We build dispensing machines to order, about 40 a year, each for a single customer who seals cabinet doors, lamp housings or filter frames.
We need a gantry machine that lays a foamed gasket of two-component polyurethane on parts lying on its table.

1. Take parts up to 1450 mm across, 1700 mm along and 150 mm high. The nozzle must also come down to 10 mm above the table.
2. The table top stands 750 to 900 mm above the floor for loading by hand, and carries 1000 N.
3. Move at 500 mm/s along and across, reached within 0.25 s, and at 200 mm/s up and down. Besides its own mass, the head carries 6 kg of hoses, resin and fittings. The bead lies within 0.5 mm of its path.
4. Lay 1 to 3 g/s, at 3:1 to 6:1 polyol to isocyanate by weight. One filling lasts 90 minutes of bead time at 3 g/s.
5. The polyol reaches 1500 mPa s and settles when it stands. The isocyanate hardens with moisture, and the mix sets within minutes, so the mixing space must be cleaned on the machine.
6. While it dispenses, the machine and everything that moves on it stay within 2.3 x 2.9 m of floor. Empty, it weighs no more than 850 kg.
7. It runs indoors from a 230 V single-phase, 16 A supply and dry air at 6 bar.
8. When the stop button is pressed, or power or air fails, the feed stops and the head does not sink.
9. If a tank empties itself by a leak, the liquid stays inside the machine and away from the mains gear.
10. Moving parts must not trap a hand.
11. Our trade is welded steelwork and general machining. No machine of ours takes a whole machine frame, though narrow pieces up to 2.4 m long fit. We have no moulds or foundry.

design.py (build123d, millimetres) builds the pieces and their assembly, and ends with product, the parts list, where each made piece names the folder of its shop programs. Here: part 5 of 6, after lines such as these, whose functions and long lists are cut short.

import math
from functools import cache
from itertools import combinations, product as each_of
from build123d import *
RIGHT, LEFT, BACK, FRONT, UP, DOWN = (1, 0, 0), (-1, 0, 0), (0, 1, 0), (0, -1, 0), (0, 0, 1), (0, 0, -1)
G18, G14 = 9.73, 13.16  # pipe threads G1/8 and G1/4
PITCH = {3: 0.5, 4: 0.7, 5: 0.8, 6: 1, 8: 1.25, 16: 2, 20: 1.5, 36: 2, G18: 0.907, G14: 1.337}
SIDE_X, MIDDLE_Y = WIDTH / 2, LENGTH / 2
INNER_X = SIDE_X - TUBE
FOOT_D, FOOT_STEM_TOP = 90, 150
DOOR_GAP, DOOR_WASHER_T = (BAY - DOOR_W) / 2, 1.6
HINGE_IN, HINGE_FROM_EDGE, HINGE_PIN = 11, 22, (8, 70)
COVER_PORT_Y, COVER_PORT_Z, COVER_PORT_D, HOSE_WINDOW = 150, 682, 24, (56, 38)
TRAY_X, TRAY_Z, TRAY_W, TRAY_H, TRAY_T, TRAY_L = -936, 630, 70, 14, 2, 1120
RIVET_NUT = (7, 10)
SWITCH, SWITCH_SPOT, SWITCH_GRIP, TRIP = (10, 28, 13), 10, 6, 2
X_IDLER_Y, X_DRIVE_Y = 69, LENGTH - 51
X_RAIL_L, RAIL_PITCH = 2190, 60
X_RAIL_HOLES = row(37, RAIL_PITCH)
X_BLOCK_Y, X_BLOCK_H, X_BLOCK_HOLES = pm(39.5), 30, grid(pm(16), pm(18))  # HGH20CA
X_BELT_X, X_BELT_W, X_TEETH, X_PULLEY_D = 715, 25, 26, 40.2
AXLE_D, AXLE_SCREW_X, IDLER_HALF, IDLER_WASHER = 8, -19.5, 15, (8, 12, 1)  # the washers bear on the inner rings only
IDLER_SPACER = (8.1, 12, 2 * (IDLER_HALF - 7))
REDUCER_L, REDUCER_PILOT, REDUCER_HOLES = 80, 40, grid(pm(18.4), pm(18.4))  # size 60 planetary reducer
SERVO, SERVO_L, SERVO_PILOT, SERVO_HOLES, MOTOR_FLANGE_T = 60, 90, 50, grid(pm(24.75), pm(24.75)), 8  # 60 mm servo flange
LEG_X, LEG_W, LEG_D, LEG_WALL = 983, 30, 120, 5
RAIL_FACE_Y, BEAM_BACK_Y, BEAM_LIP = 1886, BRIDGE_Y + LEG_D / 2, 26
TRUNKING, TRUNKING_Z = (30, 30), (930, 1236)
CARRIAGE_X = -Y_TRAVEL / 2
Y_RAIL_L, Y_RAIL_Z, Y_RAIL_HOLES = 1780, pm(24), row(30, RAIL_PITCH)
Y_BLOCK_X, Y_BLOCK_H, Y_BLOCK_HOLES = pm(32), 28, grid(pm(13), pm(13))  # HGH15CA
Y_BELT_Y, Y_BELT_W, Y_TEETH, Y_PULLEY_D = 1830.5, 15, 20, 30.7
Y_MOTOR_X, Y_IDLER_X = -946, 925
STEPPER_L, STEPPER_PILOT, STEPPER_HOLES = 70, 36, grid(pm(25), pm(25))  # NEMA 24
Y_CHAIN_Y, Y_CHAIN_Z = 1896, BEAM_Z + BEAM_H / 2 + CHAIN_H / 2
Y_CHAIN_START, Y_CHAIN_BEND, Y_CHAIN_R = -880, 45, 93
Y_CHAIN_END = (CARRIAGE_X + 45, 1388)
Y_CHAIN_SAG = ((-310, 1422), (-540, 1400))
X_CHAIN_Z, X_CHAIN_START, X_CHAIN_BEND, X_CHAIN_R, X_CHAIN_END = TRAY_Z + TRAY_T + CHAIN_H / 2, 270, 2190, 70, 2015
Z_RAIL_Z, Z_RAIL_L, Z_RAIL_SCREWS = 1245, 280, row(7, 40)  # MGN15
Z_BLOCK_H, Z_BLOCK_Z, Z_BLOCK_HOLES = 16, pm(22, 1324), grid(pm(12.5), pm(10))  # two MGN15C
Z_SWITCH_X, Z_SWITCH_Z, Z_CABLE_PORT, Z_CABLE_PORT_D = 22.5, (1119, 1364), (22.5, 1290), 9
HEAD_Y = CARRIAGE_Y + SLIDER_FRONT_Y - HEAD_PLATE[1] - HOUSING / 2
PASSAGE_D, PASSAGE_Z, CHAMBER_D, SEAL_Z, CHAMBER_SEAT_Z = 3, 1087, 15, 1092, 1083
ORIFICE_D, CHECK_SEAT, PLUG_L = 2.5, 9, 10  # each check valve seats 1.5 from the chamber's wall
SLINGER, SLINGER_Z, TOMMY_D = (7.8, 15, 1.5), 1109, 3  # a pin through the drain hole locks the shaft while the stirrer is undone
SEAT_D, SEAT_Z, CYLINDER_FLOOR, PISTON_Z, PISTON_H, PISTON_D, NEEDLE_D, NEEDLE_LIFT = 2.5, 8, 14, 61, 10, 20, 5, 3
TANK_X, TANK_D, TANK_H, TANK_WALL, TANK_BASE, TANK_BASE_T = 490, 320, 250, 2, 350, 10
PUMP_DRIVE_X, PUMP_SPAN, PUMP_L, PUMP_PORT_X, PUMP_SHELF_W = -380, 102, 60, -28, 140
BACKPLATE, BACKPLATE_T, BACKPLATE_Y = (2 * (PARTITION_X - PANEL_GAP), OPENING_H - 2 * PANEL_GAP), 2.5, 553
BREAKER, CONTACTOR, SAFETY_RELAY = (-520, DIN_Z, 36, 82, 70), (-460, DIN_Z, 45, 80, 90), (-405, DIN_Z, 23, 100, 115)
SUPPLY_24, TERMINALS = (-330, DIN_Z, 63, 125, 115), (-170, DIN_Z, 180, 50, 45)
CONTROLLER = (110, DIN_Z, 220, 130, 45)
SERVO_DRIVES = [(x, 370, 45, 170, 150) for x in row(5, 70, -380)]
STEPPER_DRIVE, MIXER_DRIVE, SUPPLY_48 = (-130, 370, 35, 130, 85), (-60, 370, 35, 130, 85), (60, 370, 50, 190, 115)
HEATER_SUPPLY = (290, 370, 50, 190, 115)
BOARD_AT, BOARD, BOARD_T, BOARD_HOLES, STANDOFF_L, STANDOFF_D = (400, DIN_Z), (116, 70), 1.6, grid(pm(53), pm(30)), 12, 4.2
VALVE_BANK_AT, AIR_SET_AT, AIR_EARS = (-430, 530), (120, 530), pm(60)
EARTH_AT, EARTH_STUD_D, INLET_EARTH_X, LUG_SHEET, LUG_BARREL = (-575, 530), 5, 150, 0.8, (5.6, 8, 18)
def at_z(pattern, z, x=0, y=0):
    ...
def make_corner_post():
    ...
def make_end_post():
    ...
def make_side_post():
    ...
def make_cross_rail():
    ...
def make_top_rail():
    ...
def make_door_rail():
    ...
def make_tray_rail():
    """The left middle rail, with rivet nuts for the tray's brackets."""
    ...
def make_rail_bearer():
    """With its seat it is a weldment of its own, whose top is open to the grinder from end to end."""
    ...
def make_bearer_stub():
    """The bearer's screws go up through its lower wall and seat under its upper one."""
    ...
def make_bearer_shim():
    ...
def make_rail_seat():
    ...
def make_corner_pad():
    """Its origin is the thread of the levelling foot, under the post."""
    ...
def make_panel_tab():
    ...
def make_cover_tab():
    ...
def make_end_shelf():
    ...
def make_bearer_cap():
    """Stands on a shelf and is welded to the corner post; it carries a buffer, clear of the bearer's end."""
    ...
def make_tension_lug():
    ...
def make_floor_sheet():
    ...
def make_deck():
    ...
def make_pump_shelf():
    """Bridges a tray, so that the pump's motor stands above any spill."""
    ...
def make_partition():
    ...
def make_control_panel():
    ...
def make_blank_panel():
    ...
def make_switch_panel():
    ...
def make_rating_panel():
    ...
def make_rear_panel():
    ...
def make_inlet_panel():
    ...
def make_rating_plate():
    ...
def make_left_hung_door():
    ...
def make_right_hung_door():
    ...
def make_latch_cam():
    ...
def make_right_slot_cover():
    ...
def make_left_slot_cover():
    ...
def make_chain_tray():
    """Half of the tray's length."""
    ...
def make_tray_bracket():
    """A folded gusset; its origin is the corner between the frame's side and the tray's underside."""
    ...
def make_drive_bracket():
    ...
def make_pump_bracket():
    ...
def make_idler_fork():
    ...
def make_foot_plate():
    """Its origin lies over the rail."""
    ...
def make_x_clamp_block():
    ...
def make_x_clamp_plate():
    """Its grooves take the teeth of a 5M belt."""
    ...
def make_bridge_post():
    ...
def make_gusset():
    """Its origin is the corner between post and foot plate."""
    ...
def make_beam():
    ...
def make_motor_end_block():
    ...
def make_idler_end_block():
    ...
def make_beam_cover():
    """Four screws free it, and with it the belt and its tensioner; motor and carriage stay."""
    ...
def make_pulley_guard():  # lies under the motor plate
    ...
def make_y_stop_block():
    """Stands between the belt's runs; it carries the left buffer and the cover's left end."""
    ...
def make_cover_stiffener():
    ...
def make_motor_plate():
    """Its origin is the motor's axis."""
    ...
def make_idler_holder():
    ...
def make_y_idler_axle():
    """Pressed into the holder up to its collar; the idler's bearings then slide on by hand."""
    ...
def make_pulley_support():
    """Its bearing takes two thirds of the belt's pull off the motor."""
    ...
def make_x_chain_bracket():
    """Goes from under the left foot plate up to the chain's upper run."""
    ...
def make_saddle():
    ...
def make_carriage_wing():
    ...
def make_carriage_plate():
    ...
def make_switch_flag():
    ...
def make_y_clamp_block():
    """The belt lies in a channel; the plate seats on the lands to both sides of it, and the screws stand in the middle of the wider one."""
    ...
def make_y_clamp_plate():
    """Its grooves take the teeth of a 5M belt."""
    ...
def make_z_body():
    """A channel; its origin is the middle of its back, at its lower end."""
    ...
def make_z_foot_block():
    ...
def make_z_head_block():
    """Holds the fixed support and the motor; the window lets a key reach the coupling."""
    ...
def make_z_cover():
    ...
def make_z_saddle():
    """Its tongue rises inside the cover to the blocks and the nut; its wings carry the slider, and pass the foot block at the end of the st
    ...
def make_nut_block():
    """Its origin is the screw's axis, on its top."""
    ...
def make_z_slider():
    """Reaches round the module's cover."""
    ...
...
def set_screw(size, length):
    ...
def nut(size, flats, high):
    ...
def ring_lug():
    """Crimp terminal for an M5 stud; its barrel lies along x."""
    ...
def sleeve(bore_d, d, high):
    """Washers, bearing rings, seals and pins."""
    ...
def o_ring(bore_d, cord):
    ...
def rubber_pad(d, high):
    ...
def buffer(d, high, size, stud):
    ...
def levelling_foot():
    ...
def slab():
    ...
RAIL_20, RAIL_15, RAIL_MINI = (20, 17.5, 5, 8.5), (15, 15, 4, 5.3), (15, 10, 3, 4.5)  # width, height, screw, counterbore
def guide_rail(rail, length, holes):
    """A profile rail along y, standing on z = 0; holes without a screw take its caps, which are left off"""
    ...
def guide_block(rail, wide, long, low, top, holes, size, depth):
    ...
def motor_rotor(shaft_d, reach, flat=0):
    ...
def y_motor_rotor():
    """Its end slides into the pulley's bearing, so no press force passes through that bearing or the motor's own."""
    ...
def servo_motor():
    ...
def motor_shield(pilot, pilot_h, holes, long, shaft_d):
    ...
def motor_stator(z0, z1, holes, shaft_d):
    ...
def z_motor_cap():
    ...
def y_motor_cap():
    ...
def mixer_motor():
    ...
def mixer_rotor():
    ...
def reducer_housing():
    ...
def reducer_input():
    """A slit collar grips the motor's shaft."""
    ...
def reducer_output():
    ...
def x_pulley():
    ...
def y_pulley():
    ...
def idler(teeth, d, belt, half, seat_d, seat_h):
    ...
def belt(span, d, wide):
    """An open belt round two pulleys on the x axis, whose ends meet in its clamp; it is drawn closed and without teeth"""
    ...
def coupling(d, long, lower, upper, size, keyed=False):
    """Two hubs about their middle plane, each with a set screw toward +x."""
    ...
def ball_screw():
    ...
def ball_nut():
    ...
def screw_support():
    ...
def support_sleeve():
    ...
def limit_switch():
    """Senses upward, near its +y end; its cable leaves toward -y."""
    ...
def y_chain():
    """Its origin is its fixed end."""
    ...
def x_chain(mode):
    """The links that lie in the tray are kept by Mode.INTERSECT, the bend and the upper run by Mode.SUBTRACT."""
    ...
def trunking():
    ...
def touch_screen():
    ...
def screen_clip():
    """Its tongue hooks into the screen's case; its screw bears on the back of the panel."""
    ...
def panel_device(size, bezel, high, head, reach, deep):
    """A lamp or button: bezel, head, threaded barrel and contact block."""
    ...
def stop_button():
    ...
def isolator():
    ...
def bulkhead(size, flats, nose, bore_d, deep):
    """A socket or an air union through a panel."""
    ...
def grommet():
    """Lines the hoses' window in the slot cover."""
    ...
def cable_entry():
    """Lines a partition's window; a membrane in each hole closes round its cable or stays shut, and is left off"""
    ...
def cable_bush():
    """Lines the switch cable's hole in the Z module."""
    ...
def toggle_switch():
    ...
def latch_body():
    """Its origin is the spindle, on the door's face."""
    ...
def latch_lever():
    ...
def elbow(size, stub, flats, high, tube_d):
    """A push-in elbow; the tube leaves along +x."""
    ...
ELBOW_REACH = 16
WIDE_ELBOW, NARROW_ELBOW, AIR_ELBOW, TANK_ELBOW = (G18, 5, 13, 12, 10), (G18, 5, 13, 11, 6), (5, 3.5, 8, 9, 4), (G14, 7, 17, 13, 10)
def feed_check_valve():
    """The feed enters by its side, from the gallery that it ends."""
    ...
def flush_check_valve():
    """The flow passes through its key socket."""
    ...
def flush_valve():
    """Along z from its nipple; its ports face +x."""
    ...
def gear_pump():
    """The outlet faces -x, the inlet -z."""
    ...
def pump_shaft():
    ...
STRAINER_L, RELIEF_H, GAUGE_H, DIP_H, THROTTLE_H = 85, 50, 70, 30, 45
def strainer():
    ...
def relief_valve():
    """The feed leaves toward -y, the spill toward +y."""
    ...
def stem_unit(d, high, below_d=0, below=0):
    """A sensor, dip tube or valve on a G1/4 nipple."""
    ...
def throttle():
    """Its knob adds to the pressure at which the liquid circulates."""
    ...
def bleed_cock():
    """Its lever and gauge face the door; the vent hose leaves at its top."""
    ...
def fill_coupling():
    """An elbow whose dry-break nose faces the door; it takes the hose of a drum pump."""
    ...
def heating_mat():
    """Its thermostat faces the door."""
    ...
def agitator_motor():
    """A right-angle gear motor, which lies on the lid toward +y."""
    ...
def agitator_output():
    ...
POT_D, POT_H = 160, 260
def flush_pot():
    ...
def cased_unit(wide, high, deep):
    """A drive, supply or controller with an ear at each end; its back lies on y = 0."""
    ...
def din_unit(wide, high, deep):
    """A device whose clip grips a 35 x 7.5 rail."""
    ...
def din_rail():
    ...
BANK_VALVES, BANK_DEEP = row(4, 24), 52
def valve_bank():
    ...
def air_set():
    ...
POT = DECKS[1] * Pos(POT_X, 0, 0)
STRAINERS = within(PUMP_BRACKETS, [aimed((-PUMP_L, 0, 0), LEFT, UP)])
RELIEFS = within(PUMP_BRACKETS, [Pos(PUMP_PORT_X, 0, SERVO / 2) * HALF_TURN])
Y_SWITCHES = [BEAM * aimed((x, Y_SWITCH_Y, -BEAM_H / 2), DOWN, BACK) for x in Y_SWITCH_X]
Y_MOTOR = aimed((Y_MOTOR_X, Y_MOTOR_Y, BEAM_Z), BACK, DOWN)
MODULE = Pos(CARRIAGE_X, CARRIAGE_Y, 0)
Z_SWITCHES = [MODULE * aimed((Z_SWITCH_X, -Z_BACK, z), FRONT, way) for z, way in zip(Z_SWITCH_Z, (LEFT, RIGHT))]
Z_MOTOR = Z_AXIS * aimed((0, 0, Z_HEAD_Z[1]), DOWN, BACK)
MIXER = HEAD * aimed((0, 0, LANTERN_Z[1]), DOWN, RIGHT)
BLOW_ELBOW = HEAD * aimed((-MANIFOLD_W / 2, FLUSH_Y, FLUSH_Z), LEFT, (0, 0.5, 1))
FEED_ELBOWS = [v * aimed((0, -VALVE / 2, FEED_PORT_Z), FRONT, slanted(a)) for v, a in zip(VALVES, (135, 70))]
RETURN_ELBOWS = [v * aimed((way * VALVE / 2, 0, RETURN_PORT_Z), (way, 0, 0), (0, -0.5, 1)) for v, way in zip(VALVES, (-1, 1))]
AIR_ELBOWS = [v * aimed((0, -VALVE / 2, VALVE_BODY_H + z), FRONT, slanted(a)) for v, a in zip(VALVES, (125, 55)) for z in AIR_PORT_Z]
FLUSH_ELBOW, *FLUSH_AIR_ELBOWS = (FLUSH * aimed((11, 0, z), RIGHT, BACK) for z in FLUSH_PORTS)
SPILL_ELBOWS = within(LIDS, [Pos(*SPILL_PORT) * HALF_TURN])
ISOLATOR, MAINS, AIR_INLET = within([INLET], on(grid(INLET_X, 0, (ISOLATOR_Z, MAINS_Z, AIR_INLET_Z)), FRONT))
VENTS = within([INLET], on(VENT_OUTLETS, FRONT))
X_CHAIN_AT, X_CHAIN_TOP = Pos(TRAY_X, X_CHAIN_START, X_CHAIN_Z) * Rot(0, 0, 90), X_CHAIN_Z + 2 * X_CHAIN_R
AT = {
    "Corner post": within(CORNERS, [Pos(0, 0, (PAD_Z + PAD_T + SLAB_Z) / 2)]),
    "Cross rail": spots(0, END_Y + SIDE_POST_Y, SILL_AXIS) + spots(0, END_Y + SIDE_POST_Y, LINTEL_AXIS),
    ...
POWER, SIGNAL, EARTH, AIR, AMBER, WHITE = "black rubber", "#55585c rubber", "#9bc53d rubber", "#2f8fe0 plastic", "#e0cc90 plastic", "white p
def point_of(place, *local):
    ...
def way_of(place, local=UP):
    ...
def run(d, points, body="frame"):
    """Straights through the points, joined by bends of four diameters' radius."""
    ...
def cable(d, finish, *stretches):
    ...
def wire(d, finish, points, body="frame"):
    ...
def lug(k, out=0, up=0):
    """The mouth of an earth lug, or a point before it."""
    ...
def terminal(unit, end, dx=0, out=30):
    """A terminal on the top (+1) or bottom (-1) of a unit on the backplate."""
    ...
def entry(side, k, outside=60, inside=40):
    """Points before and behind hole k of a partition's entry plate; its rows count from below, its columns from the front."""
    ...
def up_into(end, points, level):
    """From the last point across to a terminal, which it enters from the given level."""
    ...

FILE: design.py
def cabinet_hoses():
    inlet, unit = point_of(AIR_INLET, 0, 0, -14), Vector(AIR_SET_AT[0], BACKPLATE_Y + BACKPLATE_T + 30, AIR_SET_AT[1])
    bank = Vector(VALVE_BANK_AT[0] + 50, BACKPLATE_Y + BACKPLATE_T + 14, VALVE_BANK_AT[1] + 22)
    found = [wire(8, AIR, [inlet, (inlet.X, 2170, inlet.Z), (-600, 2060, 290), (-600, 640, 290), (0, 640, 290), (0, unit.Y, unit.Z), unit + Vector(-50, 0, 0)]),
             wire(6, AIR, [unit + Vector(0, 15, 18), unit + Vector(0, 15, 110), (bank.X + 90, unit.Y, 640), bank + Vector(90, 0, 0), bank])]
    users = [point_of(f, 0, 0, GAUGE_H) for f in AT["Tank air valve"]] + [point_of(POT, 0, -42, POT_H + 20)]
    for k, p in enumerate(users):
        start, x = unit + Vector(50, 10 * k - 10, 0), 240 - 10 * k
        found.append(wire(6, AIR, [start, (x, start.Y, start.Z), (x, p.Y, start.Z), (p.X, p.Y, start.Z), p]))
    for k, (cock, outlet) in enumerate(zip(AT["Bleed cock"], VENTS)):
        a, b, x = point_of(cock, 0, 0, GAUGE_H), point_of(outlet, 0, 0, -14), 200 - 12 * k
        found.append(wire(8, WHITE, [a, (a.X, a.Y, 560), (x, a.Y, 560), (x, 1900 - 12 * k, 560), (b.X, 2100, b.Z), b]))
    for dip, strainer_at, relief, spill in zip(AT["Dip tube"], STRAINERS, RELIEFS, SPILL_ELBOWS):
        a, b = point_of(dip, 0, 0, DIP_H), point_of(strainer_at, 0, 0, STRAINER_L)
        found.append(wire(12, WHITE, [a, a + Vector(0, 0, 55), (b.X + 250, b.Y, a.Z + 55), b + Vector(250, 0, 0), b]))
        a, b = point_of(relief, 0, 30, 22), point_of(spill, ELBOW_REACH, 0, TANK_ELBOW[3])
        found.append(wire(10, WHITE, [a, (a.X, b.Y, a.Z), (a.X, b.Y, b.Z), b]))
    return found


# The bundle: diameter, finish, place across and through the flat of a chain, and in its round stretches.
BUNDLE = {
    "feed A": (10, POWER, (-19.9, -3.9), (-8.8, -8.6)), "return A": (10, POWER, (-9.7, -3.9), (1.4, -8.6)), "feed B": (6, AMBER, (-1.5, -5.9), (-10.5, -0.4)),
    "return B": (6, AMBER, (4.7, -5.9), (-4.2, -0.4)), "flush": (6, WHITE, (10.9, -5.9), (2.1, -0.4)), "Z motor": (7, POWER, (21.3, -5.4), (10.2, -6.8)),
    "Y motor": (7, POWER, (13, 4.5), (14.5, 0.2)), "stirrer": (6, POWER, (0, 5), (-1, 6)), "Z encoder": (5, POWER, (6, 5), (8, -0.3)),
    "Z switches": (3, POWER, (7, -1), (8.6, 5.2)), "Y switches": (3, POWER, (10.5, -1), (10, 10.2)), "earth": (3, EARTH, (15.7, -6.5), (13, 6.2)),
    **{f"air {k}": (4, AIR, (4.2 * k - 22.8, 4.5), place) for k, place in enumerate(((-11, 5.2), (-6.7, 5.2), (-9, 10.7), (-4.7, 11), (0, 11.5)))},
    "air 5": (4, AIR, (-1.5, -0.7), (4.5, 10.7)), "air 6": (4, AIR, (2.8, -0.7), (4.6, 5.2)),
}
FLAT, ROUND = 2, 3
RISER_X, TRUNK_Y, Y_CHAIN_TOP = 10 - INNER_X + 10, BEAM_BACK_Y + TRUNKING[1] / 2, Y_CHAIN_Z + 2 * Y_CHAIN_R
# Its stations: body, point, heading, the direction across, and its form there.
ALONG_SIDE = [
    ("frame", (RISER_X, COVER_PORT_Y, 540), UP, BACK, ROUND), ("frame", (RISER_X, COVER_PORT_Y, COVER_PORT_Z - 45), UP, BACK, ROUND),
    ("frame", (RISER_X - 45, COVER_PORT_Y, COVER_PORT_Z), LEFT, BACK, ROUND), ("frame", (4 - SIDE_X, COVER_PORT_Y, COVER_PORT_Z), LEFT, BACK, ROUND),
    ("frame", (TRAY_X, COVER_PORT_Y + 45, COVER_PORT_Z - 10), (0, 1, -0.35), RIGHT, ROUND), ("frame", (TRAY_X, X_CHAIN_START, X_CHAIN_Z), BACK, RIGHT, FLAT),
    ("bridge", (TRAY_X, X_CHAIN_BEND, X_CHAIN_Z), BACK, RIGHT, FLAT), ("bridge", (TRAY_X, X_CHAIN_BEND + X_CHAIN_R, X_CHAIN_Z + X_CHAIN_R), UP, RIGHT, FLAT),
    ("bridge", (TRAY_X, X_CHAIN_BEND, X_CHAIN_TOP), FRONT, RIGHT, FLAT), ("bridge", (TRAY_X, X_CHAIN_END, X_CHAIN_TOP), FRONT, RIGHT, FLAT),
    ("bridge", (TRAY_X - 16, TRUNK_Y + 2, X_CHAIN_TOP + 46), (-0.45, 0, 1), (1, 0, 0.45), ROUND),
]
UP_THE_POST = [
    *[("bridge", (-LEG_X, TRUNK_Y, z), UP, RIGHT, ROUND) for z in (TRUNKING_Z[0] - 12, TRUNKING_Z[0] + 40, TRUNKING_Z[1] - 4)],
    ("bridge", (10 - LEG_X, TRUNK_Y - 36, Y_CHAIN_Z + 14), (0.5, -1, 0), (1, 0.5, 0), ROUND),
]
ALONG_BEAM = [
    ("bridge", (Y_CHAIN_START, Y_CHAIN_Y, Y_CHAIN_Z), RIGHT, BACK, FLAT), ("carriage", (Y_CHAIN_BEND, Y_CHAIN_Y, Y_CHAIN_Z), RIGHT, BACK, FLAT),
    ("carriage", (Y_CHAIN_BEND + Y_CHAIN_R, Y_CHAIN_Y, Y_CHAIN_Z + Y_CHAIN_R), UP, BACK, FLAT), ("carriage", (Y_CHAIN_BEND, Y_CHAIN_Y, Y_CHAIN_TOP), LEFT, BACK, FLAT),
    *[("carriage", (x, Y_CHAIN_Y, z), (-1, 0, -0.09), BACK, FLAT) for x, z in Y_CHAIN_SAG], ("carriage", (Y_CHAIN_END[0], Y_CHAIN_Y, Y_CHAIN_END[1]), LEFT, BACK, FLAT),
]
# The loop hangs free from the chain's end, and is still slack with the head at the bottom
TO_THE_HEAD = [
    ("carriage", (CARRIAGE_X - 58, 1838, 1384), (-0.25, -0.93, -0.25), (-0.97, 0.25, 0), ROUND),
    ("carriage", (CARRIAGE_X - 94, 1730, 1338), (-0.65, -0.62, -0.44), (-0.69, 0.72, 0), ROUND),
    ("carriage", (CARRIAGE_X - 158, 1686, 1280), (-0.3, -0.45, -0.84), (-0.83, 0.55, 0), ROUND),
]
TIE_D, TIE_R = 2, 18.5


def laid(name, stations):
    through = []
    for body, centre, heading, across, form in stations:
        (u, v), heading, across = BUNDLE[name][form], Vector(heading).normalized(), Vector(across).normalized()
        through.append([body, Vector(centre) + across * u + across.cross(heading) * v, heading])
    return through


def bundled(name, start, stations, finish_at):
    """One line of the bundle: from its source in the cabinet, through the stations, to where it ends."""
    (d, finish, *_), way = BUNDLE[name], laid(name, stations)
    first, (_, y, z) = way[0][1], start[-1]
    return cable(d, finish, run(d, [*start, (first.X, y, z), (first.X, first.Y, z), first])[:-1], way, finish_at)


def tie(station):
    """A cable tie round the bundle."""
    body, centre, heading, across, _ = station
    ring = Plane(origin=centre, x_dir=across, z_dir=heading).location
    return cable(TIE_D, POWER, [[body, point_of(ring * Rot(0, 0, turn), TIE_R, 0, 0), way_of(ring * Rot(0, 0, turn), BACK)] for turn in range(0, 361, 90)])


def into(place, fitting):
    return ["head", point_of(place, ELBOW_REACH, 0, fitting[3]), way_of(place, LEFT)]


def bundle_lines():
    to_carriage = ALONG_SIDE + UP_THE_POST + ALONG_BEAM
    to_head = to_carriage + TO_THE_HEAD
    near = lambda x, y, z, way: ["head", (CARRIAGE_X + x, HEAD_Y + y, z), way]
    beside = lambda x, y, z, way: ["carriage", (CARRIAGE_X + x, y, z), way]

    def under(unit, out, k, z):
        return up_into(terminal(unit, -1, 0, out), entry(-1, k), z)[::-1]

    def inputs(n, k):
        return up_into(terminal(CONTROLLER, -1, 100, 12 + 8 * n), entry(-1, k), 560)[::-1]

    feeds = [point_of(r, 0, -30, 22) for r in RELIEFS]
    feeds = [[p, (p.X, p.Y - 150, p.Z), (p.X, p.Y - 150, 340 + 12 * k)] for k, p in enumerate(feeds)]
    returns = [point_of(t, 0, 0, THROTTLE_H) for t in AT["Return throttle"]]
    returns = [[p, p + Vector(0, 0, 50), p + Vector(-250, -95, 50), (p.X - 250, p.Y - 95, 376 + 12 * k)] for k, p in enumerate(returns)]
    pot, z_plug, y_plug = point_of(POT, 0, 42, POT_H + 20), point_of(Z_MOTOR, -35, 0, -66), point_of(Y_MOTOR, 38, 0, -57)
    low_switch, high_switch = (point_of(p, 0, -SWITCH[1] / 2, 5) for p in Z_SWITCHES)
    left_switch, right_switch = (point_of(p, 0, -SWITCH[1] / 2, 5) for p in Y_SWITCHES)
    port = point_of(MODULE, Z_CABLE_PORT[0], 0, Z_CABLE_PORT[1])
    found = [
        bundled("feed A", feeds[0], to_head, [near(-156, -30, 1222, (0.3, -0.5, -0.8)), near(-100, -72, 1160, (0.8, -0.25, -0.55)), into(FEED_ELBOWS[0], WIDE_ELBOW)]),
        bundled("feed B", feeds[1], to_head, [near(-122, -50, 1234, (0.8, -0.55, -0.25)), near(-35, -108, 1212, (0.8, -0.1, -0.6)), near(26, -98, 1160, (0.2, 0.3, -1)), into(FEED_ELBOWS[1], NARROW_ELBOW)]),
        bundled("return A", returns[0], to_head, [near(-138, -26, 1226, (0.55, -0.5, -0.65)), near(-66, -82, 1186, (0.55, -0.15, -0.8)), into(RETURN_ELBOWS[0], WIDE_ELBOW)]),
        bundled("return B", returns[1], to_head, [near(-118, -54, 1242, (0.8, -0.55, -0.2)), near(-15, -112, 1222, (0.85, 0, -0.5)), near(38, -86, 1178, (0.15, 0.4, -1)), into(RETURN_ELBOWS[1], NARROW_ELBOW)]),
        bundled("flush", [pot, pot + Vector(0, 0, 60), (pot.X + 40, pot.Y - 100, pot.Z + 60), (pot.X + 40, 1260, pot.Z + 60), (pot.X + 40, 1260, 364)], to_head,
                [near(-114, -44, 1246, (0.85, -0.5, -0.15)), near(0, -100, 1228, (0.9, -0.1, -0.45)), near(56, -104, 1140, (0, 0, -1)), into(FLUSH_ELBOW, NARROW_ELBOW)]),
        bundled("stirrer", under(MIXER_DRIVE, 40, 8, 255), to_head[:-1], [near(-124, 24, 1268, (0.05, -0.25, -1)), near(-92, 4, 1208, (0.95, -0.15, -0.25)), ["head", point_of(MIXER, -34, 0, -26), RIGHT]]),
        bundled("Y motor", under(STEPPER_DRIVE, 60, 9, 246), ALONG_SIDE,
                [["bridge", (-1008, 1940, 930), (-0.1, -0.8, 0.6)], ["bridge", (-1006, 1822, 1030), (0, -0.4, 1)], ["bridge", (-985, 1790, 1110), (0.5, -0.5, 0.7)], ["bridge", y_plug, UP]]),
        bundled("Y switches", inputs(0, 12), ALONG_SIDE, [["bridge", (-950, 1960, 1080), UP], ["bridge", left_switch + Vector(-28, 8, -14), (0.6, -0.5, 0.6)], ["bridge", left_switch, RIGHT]]),
        bundled("earth", [lug(4), lug(4, 25), lug(4, 25, 130), *entry(-1, 14)[::-1]], ALONG_SIDE, [["bridge", lug(6, 35, 60), UP], ["bridge", lug(6), FRONT]]),
        bundled("Z switches", inputs(1, 13), to_carriage,
                [beside(5, 1905, 1365, DOWN), beside(15, 1860, 1300, (0.2, -1, -0.3)), ["carriage", port + Vector(0, 6, 0), FRONT], ["carriage", port + Vector(0, -12, 14), UP], ["carriage", high_switch, UP]]),
        wire(3, POWER, [low_switch, low_switch + Vector(0, -3, 12), low_switch + Vector(3.5, -5, 130), high_switch + Vector(3.5, -5, -25), high_switch + Vector(3.5, 0, 0)], "carriage"),
        wire(3, POWER, [right_switch, right_switch + Vector(-20, 0, 0), right_switch + Vector(-60, 20, 3), left_switch + Vector(90, 20, 3), left_switch + Vector(50, 0, 0), left_switch + Vector(SWITCH[1], 0, 0)], "bridge"),
    ]
    for name, out, k, z, dx in (("Z motor", 60, 10, 225, -6), ("Z encoder", 100, 11, 240, 6)):
        found.append(bundled(name, under(SERVO_DRIVES[2], out, k, z), to_carriage,
                             [beside(18 + dx, 1858, 1392, (0.1, -1, 0.1)), beside(46 + dx, 1785, 1402, (0.1, -1, 0.3)), beside(40 + dx, 1718, 1455, (-0.5, -0.3, 0.8)), ["carriage", z_plug + Vector(dx, 0, 0), UP]]))
    loops = [[near(-70, -95, 1205, (0.6, -0.2, -0.8))], [near(-70, -85, 1228, (0.7, -0.2, -0.6))],
             [near(0, -92, 1240, RIGHT), near(62, -85, 1215, DOWN)], [near(-5, -86, 1250, RIGHT), near(48, -80, 1228, DOWN)],
             [near(20, -70, 1236, RIGHT), near(90, -92, 1165, DOWN)], [near(25, -62, 1248, RIGHT), near(116, -90, 1175, DOWN)], [near(-60, -12, 1170, (0.3, 0, -1))]]
    for k, (place, loop) in enumerate(zip(AIR_ELBOWS + FLUSH_AIR_ELBOWS + [BLOW_ELBOW], loops)):
        p = Vector(VALVE_BANK_AT[0] + BANK_VALVES[k // 2], BACKPLATE_Y + BACKPLATE_T + BANK_DEEP, VALVE_BANK_AT[1] + 20 * (k % 2) - 10)
        start = [p, p + Vector(0, 22 + 6 * (k % 2), 0), (p.X, p.Y + 22 + 6 * (k % 2), 400 + 5 * k)]
        found.append(bundled(f"air {k}", start, to_head, [near(-138 + 3 * k, -32, 1234 + 2 * k, (0.7, -0.55, -0.45)), *loop, into(place, AIR_ELBOW)]))
    return found + [tie(station) for station in TO_THE_HEAD[1:]]


if __name__ == "__main__":
    assembly = Compound(children=[
        *[place * make_corner_post() for place in AT["Corner post"]],  # Corner post
        *[place * make_cross_rail() for place in AT["Cross rail"]],  # Cross rail
        *[place * make_door_rail() for place in AT["Door rail"]],  # Door rail
        *[place * make_tray_rail() for place in AT["Tray rail"]],  # Tray rail
        *[place * make_top_rail() for place in AT["Top rail"]],  # Top rail
        *[place * make_end_post() for place in AT["End post"]],  # End post
        *[place * make_side_post() for place in AT["Side post"]],  # Side post
        *[place * make_corner_pad() for place in AT["Corner pad"]],  # Corner pad
        *[place * make_bearer_stub() for place in AT["Bearer stub"]],  # Bearer stub
        *[place * make_end_shelf() for place in AT["End shelf"]],  # End shelf
        *[place * make_bearer_cap() for place in AT["Bearer cap"]],  # Bearer cap
        *[place * make_tension_lug() for place in AT["Tension lug"]],  # Tension lug
        *[place * make_floor_sheet() for place in AT["Floor sheet"]],  # Floor sheet
        *[place * make_deck() for place in AT["Deck"]],  # Deck
        *[place * make_pump_shelf() for place in AT["Pump shelf"]],  # Pump shelf
        *[place * make_partition() for place in AT["Partition"]],  # Partition
        *[place * make_panel_tab() for place in AT["Panel tab"]],  # Panel tab
        *[place * make_cover_tab() for place in AT["Cover tab"]],  # Cover tab
        *[place * levelling_foot() for place in AT["Levelling foot"]],  # Levelling foot
        *[place * nut(16, 24, 14.8) for place in AT["Foot locknut"]],  # Foot locknut
        *[place * make_rail_bearer() for place in AT["Rail bearer"]],  # Rail bearer
        *[place * make_rail_seat() for place in AT["Rail seat"]],  # Rail seat
        *[place * make_bearer_shim() for place in AT["Bearer shim"]],  # Bearer shim
        *[place * button_screw(6, 16) for place in AT["Bearer screw"]],  # Bearer screw
        *[place * slab() for place in AT["Table slab"]],  # Table slab
        *[place * cable_entry() for place in AT["Cable entry"]],  # Cable entry
        *[place * make_control_panel() for place in AT["Control panel"]],  # Control panel
        *[place * make_blank_panel() for place in AT["Blank panel"]],  # Blank panel
        *[place * make_switch_panel() for place in AT["Switch panel"]],  # Switch panel
        *[place * make_rating_panel() for place in AT["Rating panel"]],  # Rating panel
        *[place * make_rear_panel() for place in AT["Rear panel"]],  # Rear panel
        *[place * make_inlet_panel() for place in AT["Inlet panel"]],  # Inlet panel
        *[place * button_screw(5, 8) for place in AT["Panel screw"]],  # Panel screw
        *[place * make_rating_plate() for place in AT["Rating plate"]],  # Rating plate
        *[place * button_screw(3, 4) for place in AT["Rating plate screw"]],  # Rating plate screw
        *[place * touch_screen() for place in AT["Touch screen"]],  # Touch screen
        *[place * screen_clip() for place in AT["Screen clip"]],  # Screen clip
        *[place * cap_screw(4, 25) for place in AT["Screen clip screw"]],  # Screen clip screw
        *[place * panel_device(16, 22, 4, 17, 10, 40) for place in AT["Red lamp"]],  # Red lamp
        *[place * panel_device(16, 22, 4, 17, 10, 40) for place in AT["Green lamp"]],  # Green lamp
        *[place * stop_button() for place in AT["Emergency stop button"]],  # Emergency stop button
        *[place * panel_device(22, 32, 14, 25, 20, 55) for place in AT["Start button"]],  # Start button
        *[place * toggle_switch() for place in AT["Toggle switch"]],  # Toggle switch
        *[place * nut(6, 8, 2) for place in AT["Toggle nut"]],  # Toggle nut
        *[place * isolator() for place in AT["Isolator"]],  # Isolator
        *[place * bulkhead(20, 27, 24, 19, 16) for place in AT["Mains inlet"]],  # Mains inlet
        *[place * bulkhead(16, 19, 24, 8, 38) for place in AT["Air inlet"]],  # Air inlet
        *[place * bulkhead(16, 19, 24, 8, 38) for place in AT["Vent outlet"]],  # Vent outlet
        *[place * nut(16, 24, 8) for place in AT["Lamp nut"]],  # Lamp nut
        *[place * nut(22, 27, 6) for place in AT["Button nut"]],  # Button nut
        *[place * nut(20, 30, 10) for place in AT["Inlet nut"]],  # Inlet nut
        *[place * make_left_hung_door() for place in AT["Left hung door"]],  # Left hung door
        *[place * make_right_hung_door() for place in AT["Right hung door"]],  # Right hung door
        *[place * sleeve(0, *HINGE_PIN) for place in AT["Hinge pin"]],  # Hinge pin
        *[place * sleeve(8.4, 16, DOOR_WASHER_T) for place in AT["Hinge washer"]],  # Hinge washer
        *[place * latch_body() for place in AT["Latch body"]],  # Latch body
        *[place * latch_lever() for place in AT["Latch lever"]],  # Latch lever
        *[place * button_screw(3, 4) for place in AT["Latch screw"]],  # Latch screw
        *[place * make_latch_cam() for place in AT["Latch cam"]],  # Latch cam
        *[place * button_screw(4, 10) for place in AT["Cam screw"]],  # Cam screw
        *[place * make_right_slot_cover() for place in AT["Right slot cover"]],  # Right slot cover
        *[place * make_left_slot_cover() for place in AT["Left slot cover"]],  # Left slot cover
        *[place * grommet() for place in AT["Hose grommet"]],  # Hose grommet
        *[place * button_screw(4, 8) for place in AT["Slot cover screw"]],  # Slot cover screw
        *[place * make_tray_bracket() for place in AT["Tray bracket"]],  # Tray bracket
        *[place * sleeve(5, *RIVET_NUT) for place in AT["Rivet nut"]],  # Rivet nut
        *[place * button_screw(5, 12) for place in AT["Tray bracket screw"]],  # Tray bracket screw
        *[place * make_chain_tray() for place in AT["Chain tray"]],  # Chain tray
        *[place * sleeve(0, 4, 10) for place in AT["Tray stud"]],  # Tray stud
        *[place * nut(4, 7, 3.2) for place in AT["Tray nut"]],  # Tray nut
        *[place * guide_rail(RAIL_20, X_RAIL_L, X_RAIL_HOLES) for place in AT["X rail"]],  # X rail
        *[place * guide_block(RAIL_20, 44, 77.5, 4.6, X_BLOCK_H, tuple(X_BLOCK_HOLES), 5, 6) for place in AT["X block"]],  # X block
        *[place * cap_screw(5, 16) for place in AT["X rail screw"]],  # X rail screw
        *[place * buffer(25, 30, 6, 10) for place in AT["X buffer"]],  # X buffer
        *[place * limit_switch() for place in AT["X limit switch"]],  # X limit switch
        *[place * limit_switch() for place in AT["Y limit switch"]],  # Y limit switch
        *[place * limit_switch() for place in AT["Z limit switch"]],  # Z limit switch
        *[place * cap_screw(3, 10) for place in AT["Switch screw"]],  # Switch screw
        *[place * make_drive_bracket() for place in AT["Drive bracket"]],  # Drive bracket
        *[place * button_screw(5, 16) for place in AT["Drive bracket screw"]],  # Drive bracket screw
        *[place * make_pump_bracket() for place in AT["Pump bracket"]],  # Pump bracket
        *[place * button_screw(5, 16) for place in AT["Pump bracket screw"]],  # Pump bracket screw
        *[place * reducer_housing() for place in AT["Reducer housing"]],  # Reducer housing
        *[place * reducer_input() for place in AT["Reducer input"]],  # Reducer input
        *[place * cap_screw(3, 12) for place in AT["Collar screw"]],  # Collar screw
        *[place * reducer_output() for place in AT["Reducer output"]],  # Reducer output
        *[place * cap_screw(5, 12) for place in AT["Reducer screw"]],  # Reducer screw
        *[place * servo_motor() for place in AT["Servo motor"]],  # Servo motor
        *[place * motor_rotor(14, 30) for place in AT["Servo rotor"]],  # Servo rotor
        *[place * cap_screw(4, 16) for place in AT["Servo screw"]],  # Servo screw
        *[place * x_pulley() for place in AT["X pulley"]],  # X pulley
        *[place * set_screw(4, 8) for place in AT["Pulley set screw"]],  # Pulley set screw
        *[place * make_idler_fork() for place in AT["Idler fork"]],  # Idler fork
        *[place * button_screw(5, 16) for place in AT["Fork screw"]],  # Fork screw
        *[place * cap_screw(5, 30) for place in AT["X tension screw"]],  # X tension screw
        *[place * idler(X_TEETH, X_PULLEY_D, X_BELT_W, IDLER_HALF, 22, 7) for place in AT["X idler"]],  # X idler
        *[place * sleeve(0, AXLE_D, 45) for place in AT["X idler axle"]],  # X idler axle
        *[place * set_screw(4, 8) for place in AT["Axle set screw"]],  # Axle set screw
        *[place * sleeve(*IDLER_WASHER) for place in AT["Idler washer"]],  # Idler washer
        *[place * sleeve(*IDLER_SPACER) for place in AT["Idler spacer"]],  # Idler spacer
        *[place * sleeve(8, 12.5, 7) for place in AT["Idler inner ring"]],  # Idler inner ring
        *[place * sleeve(12.5, 22, 7) for place in AT["Idler outer ring"]],  # Idler outer ring
        *[place * belt(X_DRIVE_Y - X_IDLER_Y, X_PULLEY_D, X_BELT_W) for place in AT["X belt"]],  # X belt
        *[place * make_x_clamp_block() for place in AT["X clamp block"]],  # X clamp block

        *[place * make_x_clamp_plate() for place in AT["X clamp plate"]],  # X clamp plate
        *[place * cap_screw(5, 70) for place in AT["X clamp screw"]],  # X clamp screw
        *[place * make_foot_plate() for place in AT["Foot plate"]],  # Foot plate
        *[place * cap_screw(5, 25) for place in AT["X block screw"]],  # X block screw
        *[place * make_bridge_post() for place in AT["Bridge post"]],  # Bridge post
        *[place * make_gusset() for place in AT["Gusset"]],  # Gusset
        *[place * cap_screw(6, 20) for place in AT["Gusset screw"]],  # Gusset screw
        *[place * cap_screw(6, 35) for place in AT["Post screw"]],  # Post screw
        *[place * sleeve(0, 5, 40) for place in AT["Post pin"]],  # Post pin
        *[place * make_beam() for place in AT["Beam"]],  # Beam
        *[place * make_idler_end_block() for place in AT["Idler end block"]],  # Idler end block
        *[place * make_motor_end_block() for place in AT["Motor end block"]],  # Motor end block
        *[place * cap_screw(6, 35) for place in AT["Beam screw"]],  # Beam screw
        *[place * sleeve(0, 5, 40) for place in AT["Beam pin"]],  # Beam pin
        *[place * cap_screw(6, 50) for place in AT["End block screw"]],  # End block screw
        *[place * trunking() for place in AT["Hose trunking"]],  # Hose trunking
        *[place * guide_rail(RAIL_15, Y_RAIL_L, Y_RAIL_HOLES) for place in AT["Y rail"]],  # Y rail
        *[place * guide_block(RAIL_15, 34, 61.4, 4.3, Y_BLOCK_H, tuple(Y_BLOCK_HOLES), 4, 5) for place in AT["Y block"]],  # Y block
        *[place * cap_screw(4, 16) for place in AT["Y rail screw"]],  # Y rail screw
        *[place * make_y_stop_block() for place in AT["Y stop block"]],  # Y stop block
        *[place * cap_screw(4, 40) for place in AT["Stop block screw"]],  # Stop block screw
        *[place * buffer(16, 20, 5, 8) for place in AT["Y buffer"]],  # Y buffer
        *[place * make_idler_holder() for place in AT["Idler holder"]],  # Idler holder
        *[place * cap_screw(5, 16) for place in AT["Holder screw"]],  # Holder screw
        *[place * cap_screw(5, 50) for place in AT["Y tension screw"]],  # Y tension screw
        *[place * idler(Y_TEETH, Y_PULLEY_D, Y_BELT_W, 9.5, 16, 5) for place in AT["Y idler"]],  # Y idler
        *[place * make_y_idler_axle() for place in AT["Y idler axle"]],  # Y idler axle
        *[place * sleeve(8, 10.6, 5) for place in AT["Small inner ring"]],  # Small inner ring
        *[place * sleeve(10.6, 16, 5) for place in AT["Small outer ring"]],  # Small outer ring
        *[place * make_beam_cover() for place in AT["Beam cover"]],  # Beam cover
        *[place * make_pulley_guard() for place in AT["Pulley guard"]],  # Pulley guard
        *[place * button_screw(4, 8) for place in AT["Beam cover screw"]],  # Beam cover screw
        *[place * make_cover_stiffener() for place in AT["Cover stiffener"]],  # Cover stiffener
        *[place * button_screw(4, 4) for place in AT["Stiffener screw"]],  # Stiffener screw
        *[place * make_motor_plate() for place in AT["Motor plate"]],  # Motor plate
        *[place * cap_screw(4, 16) for place in AT["Motor plate screw"]],  # Motor plate screw
        *[place * motor_stator(-58, -12, tuple(STEPPER_HOLES), 8) for place in AT["Y motor"]],  # Y motor
        *[place * motor_shield(STEPPER_PILOT, 1.5, tuple(STEPPER_HOLES), 12, 8) for place in AT["Y motor end shield"]],  # Y motor end shield
        *[place * y_motor_cap() for place in AT["Y motor encoder"]],  # Y motor encoder
        *[place * y_motor_rotor() for place in AT["Y motor rotor"]],  # Y motor rotor
        *[place * cap_screw(4, 14) for place in AT["Y motor screw"]],  # Y motor screw
        *[place * y_pulley() for place in AT["Y pulley"]],  # Y pulley
        *[place * make_pulley_support() for place in AT["Pulley support"]],  # Pulley support
        *[place * cap_screw(5, 16) for place in AT["Pulley support screw"]],  # Pulley support screw
        *[place * sleeve(8, 12.5, 7) for place in AT["Pulley inner ring"]],  # Pulley inner ring
        *[place * sleeve(12.5, 22, 7) for place in AT["Pulley outer ring"]],  # Pulley outer ring
        *[place * belt(Y_IDLER_X - Y_MOTOR_X, Y_PULLEY_D, Y_BELT_W) for place in AT["Y belt"]],  # Y belt
        *[place * make_saddle() for place in AT["Saddle"]],  # Saddle
        *[place * cap_screw(4, 12) for place in AT["Y block screw"]],  # Y block screw
        *[place * make_y_clamp_block() for place in AT["Y clamp block"]],  # Y clamp block
        *[place * cap_screw(4, 30) for place in AT["Y clamp bolt"]],  # Y clamp bolt
        *[place * make_y_clamp_plate() for place in AT["Y clamp plate"]],  # Y clamp plate
        *[place * cap_screw(4, 20) for place in AT["Y clamp screw"]],  # Y clamp screw
        *[place * make_carriage_wing() for place in AT["Carriage wing"]],  # Carriage wing
        *[place * make_carriage_plate() for place in AT["Carriage plate"]],  # Carriage plate
        *[place * cap_screw(6, 55) for place in AT["Carriage screw"]],  # Carriage screw
        *[place * make_switch_flag() for place in AT["Switch flag"]],  # Switch flag
        *[place * button_screw(4, 10) for place in AT["Flag screw"]],  # Flag screw
        *[place * make_z_body() for place in AT["Z body"]],  # Z body
        *[place * cable_bush() for place in AT["Cable grommet"]],  # Cable grommet
        *[place * cap_screw(5, 12) for place in AT["Z body screw"]],  # Z body screw
        *[place * guide_rail(RAIL_MINI, Z_RAIL_L, Z_RAIL_SCREWS) for place in AT["Z rail"]],  # Z rail
        *[place * guide_block(RAIL_MINI, 32, 42.1, 4, Z_BLOCK_H, tuple(Z_BLOCK_HOLES), 3, 4) for place in AT["Z block"]],  # Z block
        *[place * cap_screw(3, 10) for place in AT["Z rail screw"]],  # Z rail screw
        *[place * make_z_saddle() for place in AT["Z saddle"]],  # Z saddle
        *[place * cap_screw(3, 6) for place in AT["Z block screw"]],  # Z block screw
        *[place * make_nut_block() for place in AT["Nut block"]],  # Nut block
        *[place * cap_screw(4, 40) for place in AT["Nut block screw"]],  # Nut block screw
        *[place * make_z_foot_block() for place in AT["Z foot block"]],  # Z foot block
        *[place * cap_screw(4, 12) for place in AT["Z foot screw"]],  # Z foot screw
        *[place * rubber_pad(10, 3) for place in AT["Z lower buffer"]],  # Z lower buffer
        *[place * ball_screw() for place in AT["Ball screw"]],  # Ball screw
        *[place * ball_nut() for place in AT["Ball nut"]],  # Ball nut
        *[place * button_screw(4, 16) for place in AT["Ball nut screw"]],  # Ball nut screw
        *[place * make_z_head_block() for place in AT["Z head block"]],  # Z head block
        *[place * rubber_pad(10, 10) for place in AT["Z upper buffer"]],  # Z upper buffer
        *[place * make_y_chain_bracket() for place in AT["Y chain bracket"]],  # Y chain bracket
        *[place * cap_screw(4, 16) for place in AT["Z head screw"]],  # Z head screw
        *[place * screw_support() for place in AT["Screw support"]],  # Screw support
        *[place * support_sleeve() for place in AT["Support sleeve"]],  # Support sleeve
        *[place * cap_screw(3, 16) for place in AT["Support screw"]],  # Support screw
        *[place * nut(8, 13, 4) for place in AT["Shaft locknut"]],  # Shaft locknut
        *[place * coupling(25, 28, 6, 11, 4) for place in AT["Z coupling"]],  # Z coupling
        *[place * set_screw(4, 6) for place in AT["Z coupling set screw"]],  # Z coupling set screw
        *[place * motor_stator(-78, -16, tuple(SERVO_HOLES), 11) for place in AT["Z motor"]],  # Z motor
        *[place * motor_shield(SERVO_PILOT, 3, tuple(SERVO_HOLES), 16, 11) for place in AT["Z motor end shield"]],  # Z motor end shield
        *[place * z_motor_cap() for place in AT["Z motor encoder"]],  # Z motor encoder
        *[place * motor_rotor(11, 28) for place in AT["Z motor rotor"]],  # Z motor rotor
        *[place * make_z_cover() for place in AT["Z cover"]],  # Z cover
        *[place * button_screw(3, 6) for place in AT["Z cover screw"]],  # Z cover screw
        *[place * make_z_slider() for place in AT["Z slider"]],  # Z slider
        *[place * cap_screw(5, 55) for place in AT["Slider screw"]],  # Slider screw
        *[place * make_head_plate() for place in AT["Head plate"]],  # Head plate
        *[place * button_screw(5, 16) for place in AT["Head plate screw"]],  # Head plate screw
        *[place * sleeve(0, 5, 16) for place in AT["Head pin"]],  # Head pin
        *[place * make_bearing_housing() for place in AT["Bearing housing"]],  # Bearing housing
        *[place * cap_screw(5, 16) for place in AT["Housing screw"]],  # Housing screw
        *[place * make_stirrer_shaft() for place in AT["Stirrer shaft"]],  # Stirrer shaft
        *[place * sleeve(*SLINGER) for place in AT["Slinger"]],  # Slinger
        *[place * sleeve(8, 12.5, 7) for place in AT["Stirrer inner ring"]],  # Stirrer inner ring
        *[place * sleeve(12.5, 22, 7) for place in AT["Stirrer outer ring"]],  # Stirrer outer ring
        *[place * make_inner_spacer() for place in AT["Inner spacer"]],  # Inner spacer
        *[place * make_outer_spacer() for place in AT["Outer spacer"]],  # Outer spacer
        *[place * make_lantern() for place in AT["Lantern"]],  # Lantern
        *[place * coupling(19, 25, 6, 6, 3) for place in AT["Stirrer coupling"]],  # Stirrer coupling
        *[place * set_screw(3, 6) for place in AT["Stirrer set screw"]],  # Stirrer set screw
        *[place * mixer_motor() for place in AT["Stirrer motor"]],  # Stirrer motor
        *[place * mixer_rotor() for place in AT["Stirrer rotor"]],  # Stirrer rotor
        *[place * cap_screw(4, 55) for place in AT["Stirrer motor screw"]],  # Stirrer motor screw
        *[place * make_manifold() for place in AT["Manifold"]],  # Manifold
        *[place * cap_screw(4, 35) for place in AT["Manifold screw"]],  # Manifold screw
        *[place * set_screw(8, PLUG_L) for place in AT["Feed plug"]],  # Feed plug
        *[place * set_screw(5, 5) for place in AT["Cross plug"]],  # Cross plug
        *[place * feed_check_valve() for place in AT["Feed check valve"]],  # Feed check valve
        *[place * flush_check_valve() for place in AT["Flush check valve"]],  # Flush check valve
        *[place * sleeve(7.8, 16.2, 4.5) for place in AT["Shaft seal"]],  # Shaft seal
        *[place * make_stirrer() for place in AT["Stirrer"]],  # Stirrer
        *[place * sleeve(CHAMBER_D, 18.3, 1.2) for place in AT["Chamber seal"]],  # Chamber seal
        *[place * make_mixing_chamber() for place in AT["Mixing chamber"]],  # Mixing chamber
        *[place * make_nozzle() for place in AT["Nozzle"]],  # Nozzle
        *[place * o_ring(4, 1.5) for place in AT["Outlet O-ring"]],  # Outlet O-ring
        *[place * make_valve_body() for place in AT["Valve body"]],  # Valve body
        *[place * cap_screw(3, 35) for place in AT["Valve foot screw"]],  # Valve foot screw
        *[place * o_ring(NEEDLE_D, 2) for place in AT["Needle O-ring"]],  # Needle O-ring
        *[place * sleeve(5.3, 10, 1) for place in AT["Gland washer"]],  # Gland washer
        *[place * make_valve_cylinder() for place in AT["Valve cylinder"]],  # Valve cylinder
        *[place * make_needle() for place in AT["Needle"]],  # Needle
        *[place * make_piston() for place in AT["Piston"]],  # Piston
        *[place * o_ring(16, 2) for place in AT["Piston O-ring"]],  # Piston O-ring
        *[place * make_needle_spring() for place in AT["Needle spring"]],  # Needle spring
        *[place * o_ring(20, 1.5) for place in AT["Cap O-ring"]],  # Cap O-ring
        *[place * make_valve_cap() for place in AT["Valve cap"]],  # Valve cap
        *[place * cap_screw(3, 60) for place in AT["Valve tie screw"]],  # Valve tie screw
        *[place * set_screw(5, 35) for place in AT["Stroke screw"]],  # Stroke screw
        *[place * nut(5, 8, 4.7) for place in AT["Stroke locknut"]],  # Stroke locknut
        *[place * elbow(*WIDE_ELBOW) for place in AT["Polyol elbow"]],  # Polyol elbow
        *[place * elbow(*NARROW_ELBOW) for place in AT["Hardener elbow"]],  # Hardener elbow
        *[place * set_screw(G18, 5.5) for place in AT["Return plug"]],  # Return plug
        *[place * elbow(*AIR_ELBOW) for place in AT["Air elbow"]],  # Air elbow
        *[place * flush_valve() for place in AT["Flush valve"]],  # Flush valve
        *[place * elbow(*NARROW_ELBOW) for place in AT["Flush elbow"]],  # Flush elbow
        *[place * elbow(*AIR_ELBOW) for place in AT["Blow elbow"]],  # Blow elbow
        *[place * make_x_chain_bracket() for place in AT["X chain bracket"]],  # X chain bracket
        *[place * button_screw(4, 8) for place in AT["X chain bracket screw"]],  # X chain bracket screw
        *[place * x_chain(Mode.SUBTRACT) for place in AT["X cable chain"]],  # X cable chain
        *[place * x_chain(Mode.INTERSECT) for place in AT["X chain run"]],  # X chain run
        *[place * y_chain() for place in AT["Y cable chain"]],  # Y cable chain
        *[place * flat_screw(10) for place in AT["X chain screw"]],  # X chain screw
        *[place * nut(4, 7, 3.2) for place in AT["X chain nut"]],  # X chain nut
        *[place * flat_screw(10) for place in AT["Y chain screw"]],  # Y chain screw
        *[place * nut(4, 7, 3.2) for place in AT["Y chain nut"]],  # Y chain nut
        *[place * make_fixture_plate() for place in AT["Fixture plate"]],  # Fixture plate
        *[place * make_fixture_ring() for place in AT["Fixture ring"]],  # Fixture ring
        *[place * cap_screw(5, 16) for place in AT["Ring screw"]],  # Ring screw
        *[place * make_fixture_leg() for place in AT["Fixture leg"]],  # Fixture leg
        *[place * button_screw(4, 12) for place in AT["Leg screw"]],  # Leg screw
        *[place * make_fixture_apron() for place in AT["Fixture apron"]],  # Fixture apron
        *[place * button_screw(4, 16) for place in AT["Apron screw"]],  # Apron screw
        *[place * make_tank_base() for place in AT["Tank base"]],  # Tank base
        *[place * make_tank_shell() for place in AT["Tank shell"]],  # Tank shell
        *[place * make_tank_flange() for place in AT["Tank flange"]],  # Tank flange
        *[place * heating_mat() for place in AT["Heating mat"]],  # Heating mat
        *[place * make_tank_jacket() for place in AT["Tank jacket"]],  # Tank jacket
        *[place * button_screw(5, 16) for place in AT["Tank screw"]],  # Tank screw
        *[place * button_screw(5, 8) for place in AT["Pot screw"]],  # Pot screw
        *[place * make_lid_gasket() for place in AT["Lid gasket"]],  # Lid gasket
        *[place * make_polyol_lid() for place in AT["Polyol lid"]],  # Polyol lid
        *[place * make_hardener_lid() for place in AT["Hardener lid"]],  # Hardener lid
        *[place * cap_screw(8, 25) for place in AT["Lid bolt"]],  # Lid bolt
        *[place * stem_unit(16, DIP_H, 10, TANK_H + 15) for place in AT["Dip tube"]],  # Dip tube
        *[place * elbow(*TANK_ELBOW) for place in AT["Spill elbow"]],  # Spill elbow
        *[place * throttle() for place in AT["Return throttle"]],  # Return throttle
        *[place * stem_unit(30, GAUGE_H) for place in AT["Tank air valve"]],  # Tank air valve
        *[place * stem_unit(24, GAUGE_H, 8, TANK_H - 40) for place in AT["Level sensor"]],  # Level sensor
        *[place * fill_coupling() for place in AT["Fill coupling"]],  # Fill coupling
        *[place * bleed_cock() for place in AT["Bleed cock"]],  # Bleed cock
        *[place * make_agitator_gasket() for place in AT["Agitator gasket"]],  # Agitator gasket
        *[place * agitator_motor() for place in AT["Agitator motor"]],  # Agitator motor
        *[place * agitator_output() for place in AT["Agitator output"]],  # Agitator output
        *[place * cap_screw(4, 16) for place in AT["Agitator screw"]],  # Agitator screw
        *[place * make_agitator_shaft() for place in AT["Agitator shaft"]],  # Agitator shaft
        *[place * make_agitator_paddle() for place in AT["Agitator paddle"]],  # Agitator paddle
        *[place * set_screw(5, 6) for place in AT["Agitator set screw"]],  # Agitator set screw
        *[place * gear_pump() for place in AT["Polyol pump"]],  # Polyol pump
        *[place * pump_shaft() for place in AT["Polyol pump shaft"]],  # Polyol pump shaft
        *[place * gear_pump() for place in AT["Hardener pump"]],  # Hardener pump
        *[place * pump_shaft() for place in AT["Hardener pump shaft"]],  # Hardener pump shaft
        *[place * coupling(40, 66, 14, 14, 5, True) for place in AT["Pump coupling"]],  # Pump coupling
        *[place * set_screw(5, 10) for place in AT["Pump set screw"]],  # Pump set screw
        *[place * strainer() for place in AT["Strainer"]],  # Strainer
        *[place * relief_valve() for place in AT["Relief valve"]],  # Relief valve
        *[place * stem_unit(22, GAUGE_H) for place in AT["Pressure sensor"]],  # Pressure sensor
        *[place * flush_pot() for place in AT["Flush pot"]],  # Flush pot
        *[place * make_backplate() for place in AT["Backplate"]],  # Backplate
        *[place * button_screw(5, 8) for place in AT["Backplate screw"]],  # Backplate screw
        *[place * din_rail() for place in AT["DIN rail"]],  # DIN rail
        *[place * button_screw(4, 5) for place in AT["DIN rail screw"]],  # DIN rail screw
        *[place * din_unit(*BREAKER[2:]) for place in AT["Circuit breaker"]],  # Circuit breaker
        *[place * din_unit(*CONTACTOR[2:]) for place in AT["Contactor"]],  # Contactor
        *[place * din_unit(*SAFETY_RELAY[2:]) for place in AT["Safety relay"]],  # Safety relay
        *[place * din_unit(*SUPPLY_24[2:]) for place in AT["Control supply"]],  # Control supply
        *[place * din_unit(*TERMINALS[2:]) for place in AT["Terminal strip"]],  # Terminal strip
        *[place * cased_unit(*CONTROLLER[2:]) for place in AT["Motion controller"]],  # Motion controller
        *[place * cased_unit(*SERVO_DRIVES[0][2:]) for place in AT["Servo drive"]],  # Servo drive
        *[place * cased_unit(*STEPPER_DRIVE[2:]) for place in AT["Stepper drive"]],  # Stepper drive
        *[place * cased_unit(*MIXER_DRIVE[2:]) for place in AT["Stirrer drive"]],  # Stirrer drive
        *[place * cased_unit(*SUPPLY_48[2:]) for place in AT["Motor supply"]],  # Motor supply
        *[place * cased_unit(*HEATER_SUPPLY[2:]) for place in AT["Heater supply"]],  # Heater supply
        *[place * button_screw(4, 6) for place in AT["Unit screw"]],  # Unit screw
        *[place * sleeve(0, EARTH_STUD_D, 12) for place in AT["Earth stud"]],  # Earth stud
        *[place * sleeve(5.3, 10, LUG_SHEET) for place in AT["Earth lock washer"]],  # Earth lock washer
        *[place * ring_lug() for place in AT["Earth lug"]],  # Earth lug
        *[place * nut(5, 8, 4.7) for place in AT["Earth nut"]],  # Earth nut
        *[place * button_screw(5, 8) for place in AT["Earth screw"]],  # Earth screw
        *[place * sleeve(3, STANDOFF_D, STANDOFF_L) for place in AT["Board standoff"]],  # Board standoff
        *[place * make_valve_board() for place in AT["Valve driver board"]],  # Valve driver board
        *[place * button_screw(3, 6) for place in AT["Board screw"]],  # Board screw
        *[place * valve_bank() for place in AT["Valve bank"]],  # Valve bank
        *[place * air_set() for place in AT["Air set"]],  # Air set
    ])

    # ------------------------------------------------------------ the product

    STEEL, SHEET = "mild steel S235", "steel DC01"
    STAINLESS, TURNED, HARDENED = "stainless steel 304", "stainless steel 303", "stainless steel 420"
    PLATE, PROFILE = "aluminium 6061-T6", "aluminium 6063-T6"
    BLUE, PALE, BLACK = "#10388f paint", "#c6c8c6 paint", "#1f1f21 paint"
    DYED, TEAL, GOLD = (f"{colour} anodised aluminium" for colour in ("#1f1f21", "#0f8fa0", "#d2a04c"))
    GUIDE_20, GUIDE_15, GUIDE_MINI = "profile rail guide 20 mm HGH20CA", "profile rail guide 15 mm HGH15CA", "miniature profile rail guide 15 mm MGN15C"
    REDUCER, BALL_SCREW = "planetary reducer size 60, 10:1", "ball screw SFU1204, 12 mm, lead 4"
    SUPPORT = "fixed end support FK8 with paired angular-contact bearings"
    SERVO_400 = "AC servo motor 230 V 400 W 1.27 N m 3000 rpm with 17-bit absolute encoder"
    SERVO_200 = "AC servo motor 230 V 200 W 0.64 N m 3000 rpm with 17-bit absolute encoder and 24 V brake 1.3 N m"
    STEPPER = "closed-loop stepper motor NEMA 24 48 V 4 A 2.2 N m with encoder"
    MIXER_MOTOR = "flat brushless motor 48 V 150 W 0.4 N m 3500 rpm with Hall encoder"
    AGITATOR_MOTOR = "right-angle gear motor 230 V 25 W 50 rpm 4 N m with sealed flange"
    PUMP_A, PUMP_B = "gear metering pump 3 ml a turn, 40 bar", "gear metering pump 0.6 ml a turn, 40 bar, with moisture seal"
    LATCH = "flush lever latch with detent"
    X_CHAIN = "cable chain 18 x 50, R 70, 61 links, with end connectors and tie combs"

    def thread(d, start, end, male=False, pitch=None):
        return {"male": male, "d": d, "pitch": pitch or PITCH[d], "from": list(start), "to": list(end)}

    def tapped(d, mouths, inward, depth):
        return [thread(d, p, Vector(p) + Vector(inward) * depth) for p in mouths]

    def barrel(d, pitch, length=16):
        return thread(d, (0, 0, 0), (0, 0, -length), True, pitch)

    def made(material, finish, *threads):
        return {"material": material, "finish": finish, **({"threads": list(threads)} if threads else {})}

    def bought(name, material, finish, grams, *threads):
        return {"bought": name, "grams": grams, **made(material, finish, *threads)}

    def fitting(name, grams, *threads):
        return bought(name, "stainless steel", "stainless steel", grams, barrel(G14, PITCH[G14], 7), *threads)

    def pump(name):
        ports = tapped(G14, [(-SERVO / 2, 0, PUMP_PORT_X)], RIGHT, 11) + tapped(G14, [(0, 0, -PUMP_L)], UP, 11)
        return bought(name, "steel", "steel", 1400, *tapped(5, at_z(REDUCER_HOLES, 0), DOWN, 10), *ports)

    SENSOR = bought("inductive proximity switch 24 V, 5 mm range", "PBT", "black plastic", 6)

    pieces = {
        "Corner post": made(STEEL, BLUE),
        "Cross rail": made(STEEL, BLUE),
        "Door rail": made(STEEL, BLUE),
        "Tray rail": made(STEEL, BLUE),
        "Top rail": made(STEEL, BLUE),
        "End post": made(STEEL, BLUE),
        "Side post": made(STEEL, BLUE),
        "Corner pad": made(STEEL, BLUE),
        "Bearer stub": made(STEEL, BLUE),
        "End shelf": made(STEEL, BLUE),
        "Bearer cap": made(STEEL, BLUE),
        "Tension lug": made(STEEL, BLUE),
        "Floor sheet": made(STEEL, BLUE),
        "Deck": made(STEEL, BLUE),
        "Pump shelf": made(STEEL, BLUE),
        "Partition": made(STEEL, BLUE),
        "Panel tab": made(STEEL, BLUE),
        "Cover tab": made(STEEL, BLUE),
        "Levelling foot": bought("levelling foot M16 x 150, pad 90", "steel", "blackened steel", 520, thread(16, (0, 0, FOOT_STEM_TOP), (0, 0, 46), True)),
        "Foot locknut": {"bought": "ISO4032 M16"},
        "Rail bearer": made(STEEL, BLUE),
        "Rail seat": made(STEEL, BLUE),
        "Bearer shim": made(STAINLESS, "stainless steel"),
        "Bearer screw": {"bought": "ISO7380 M6x16"},
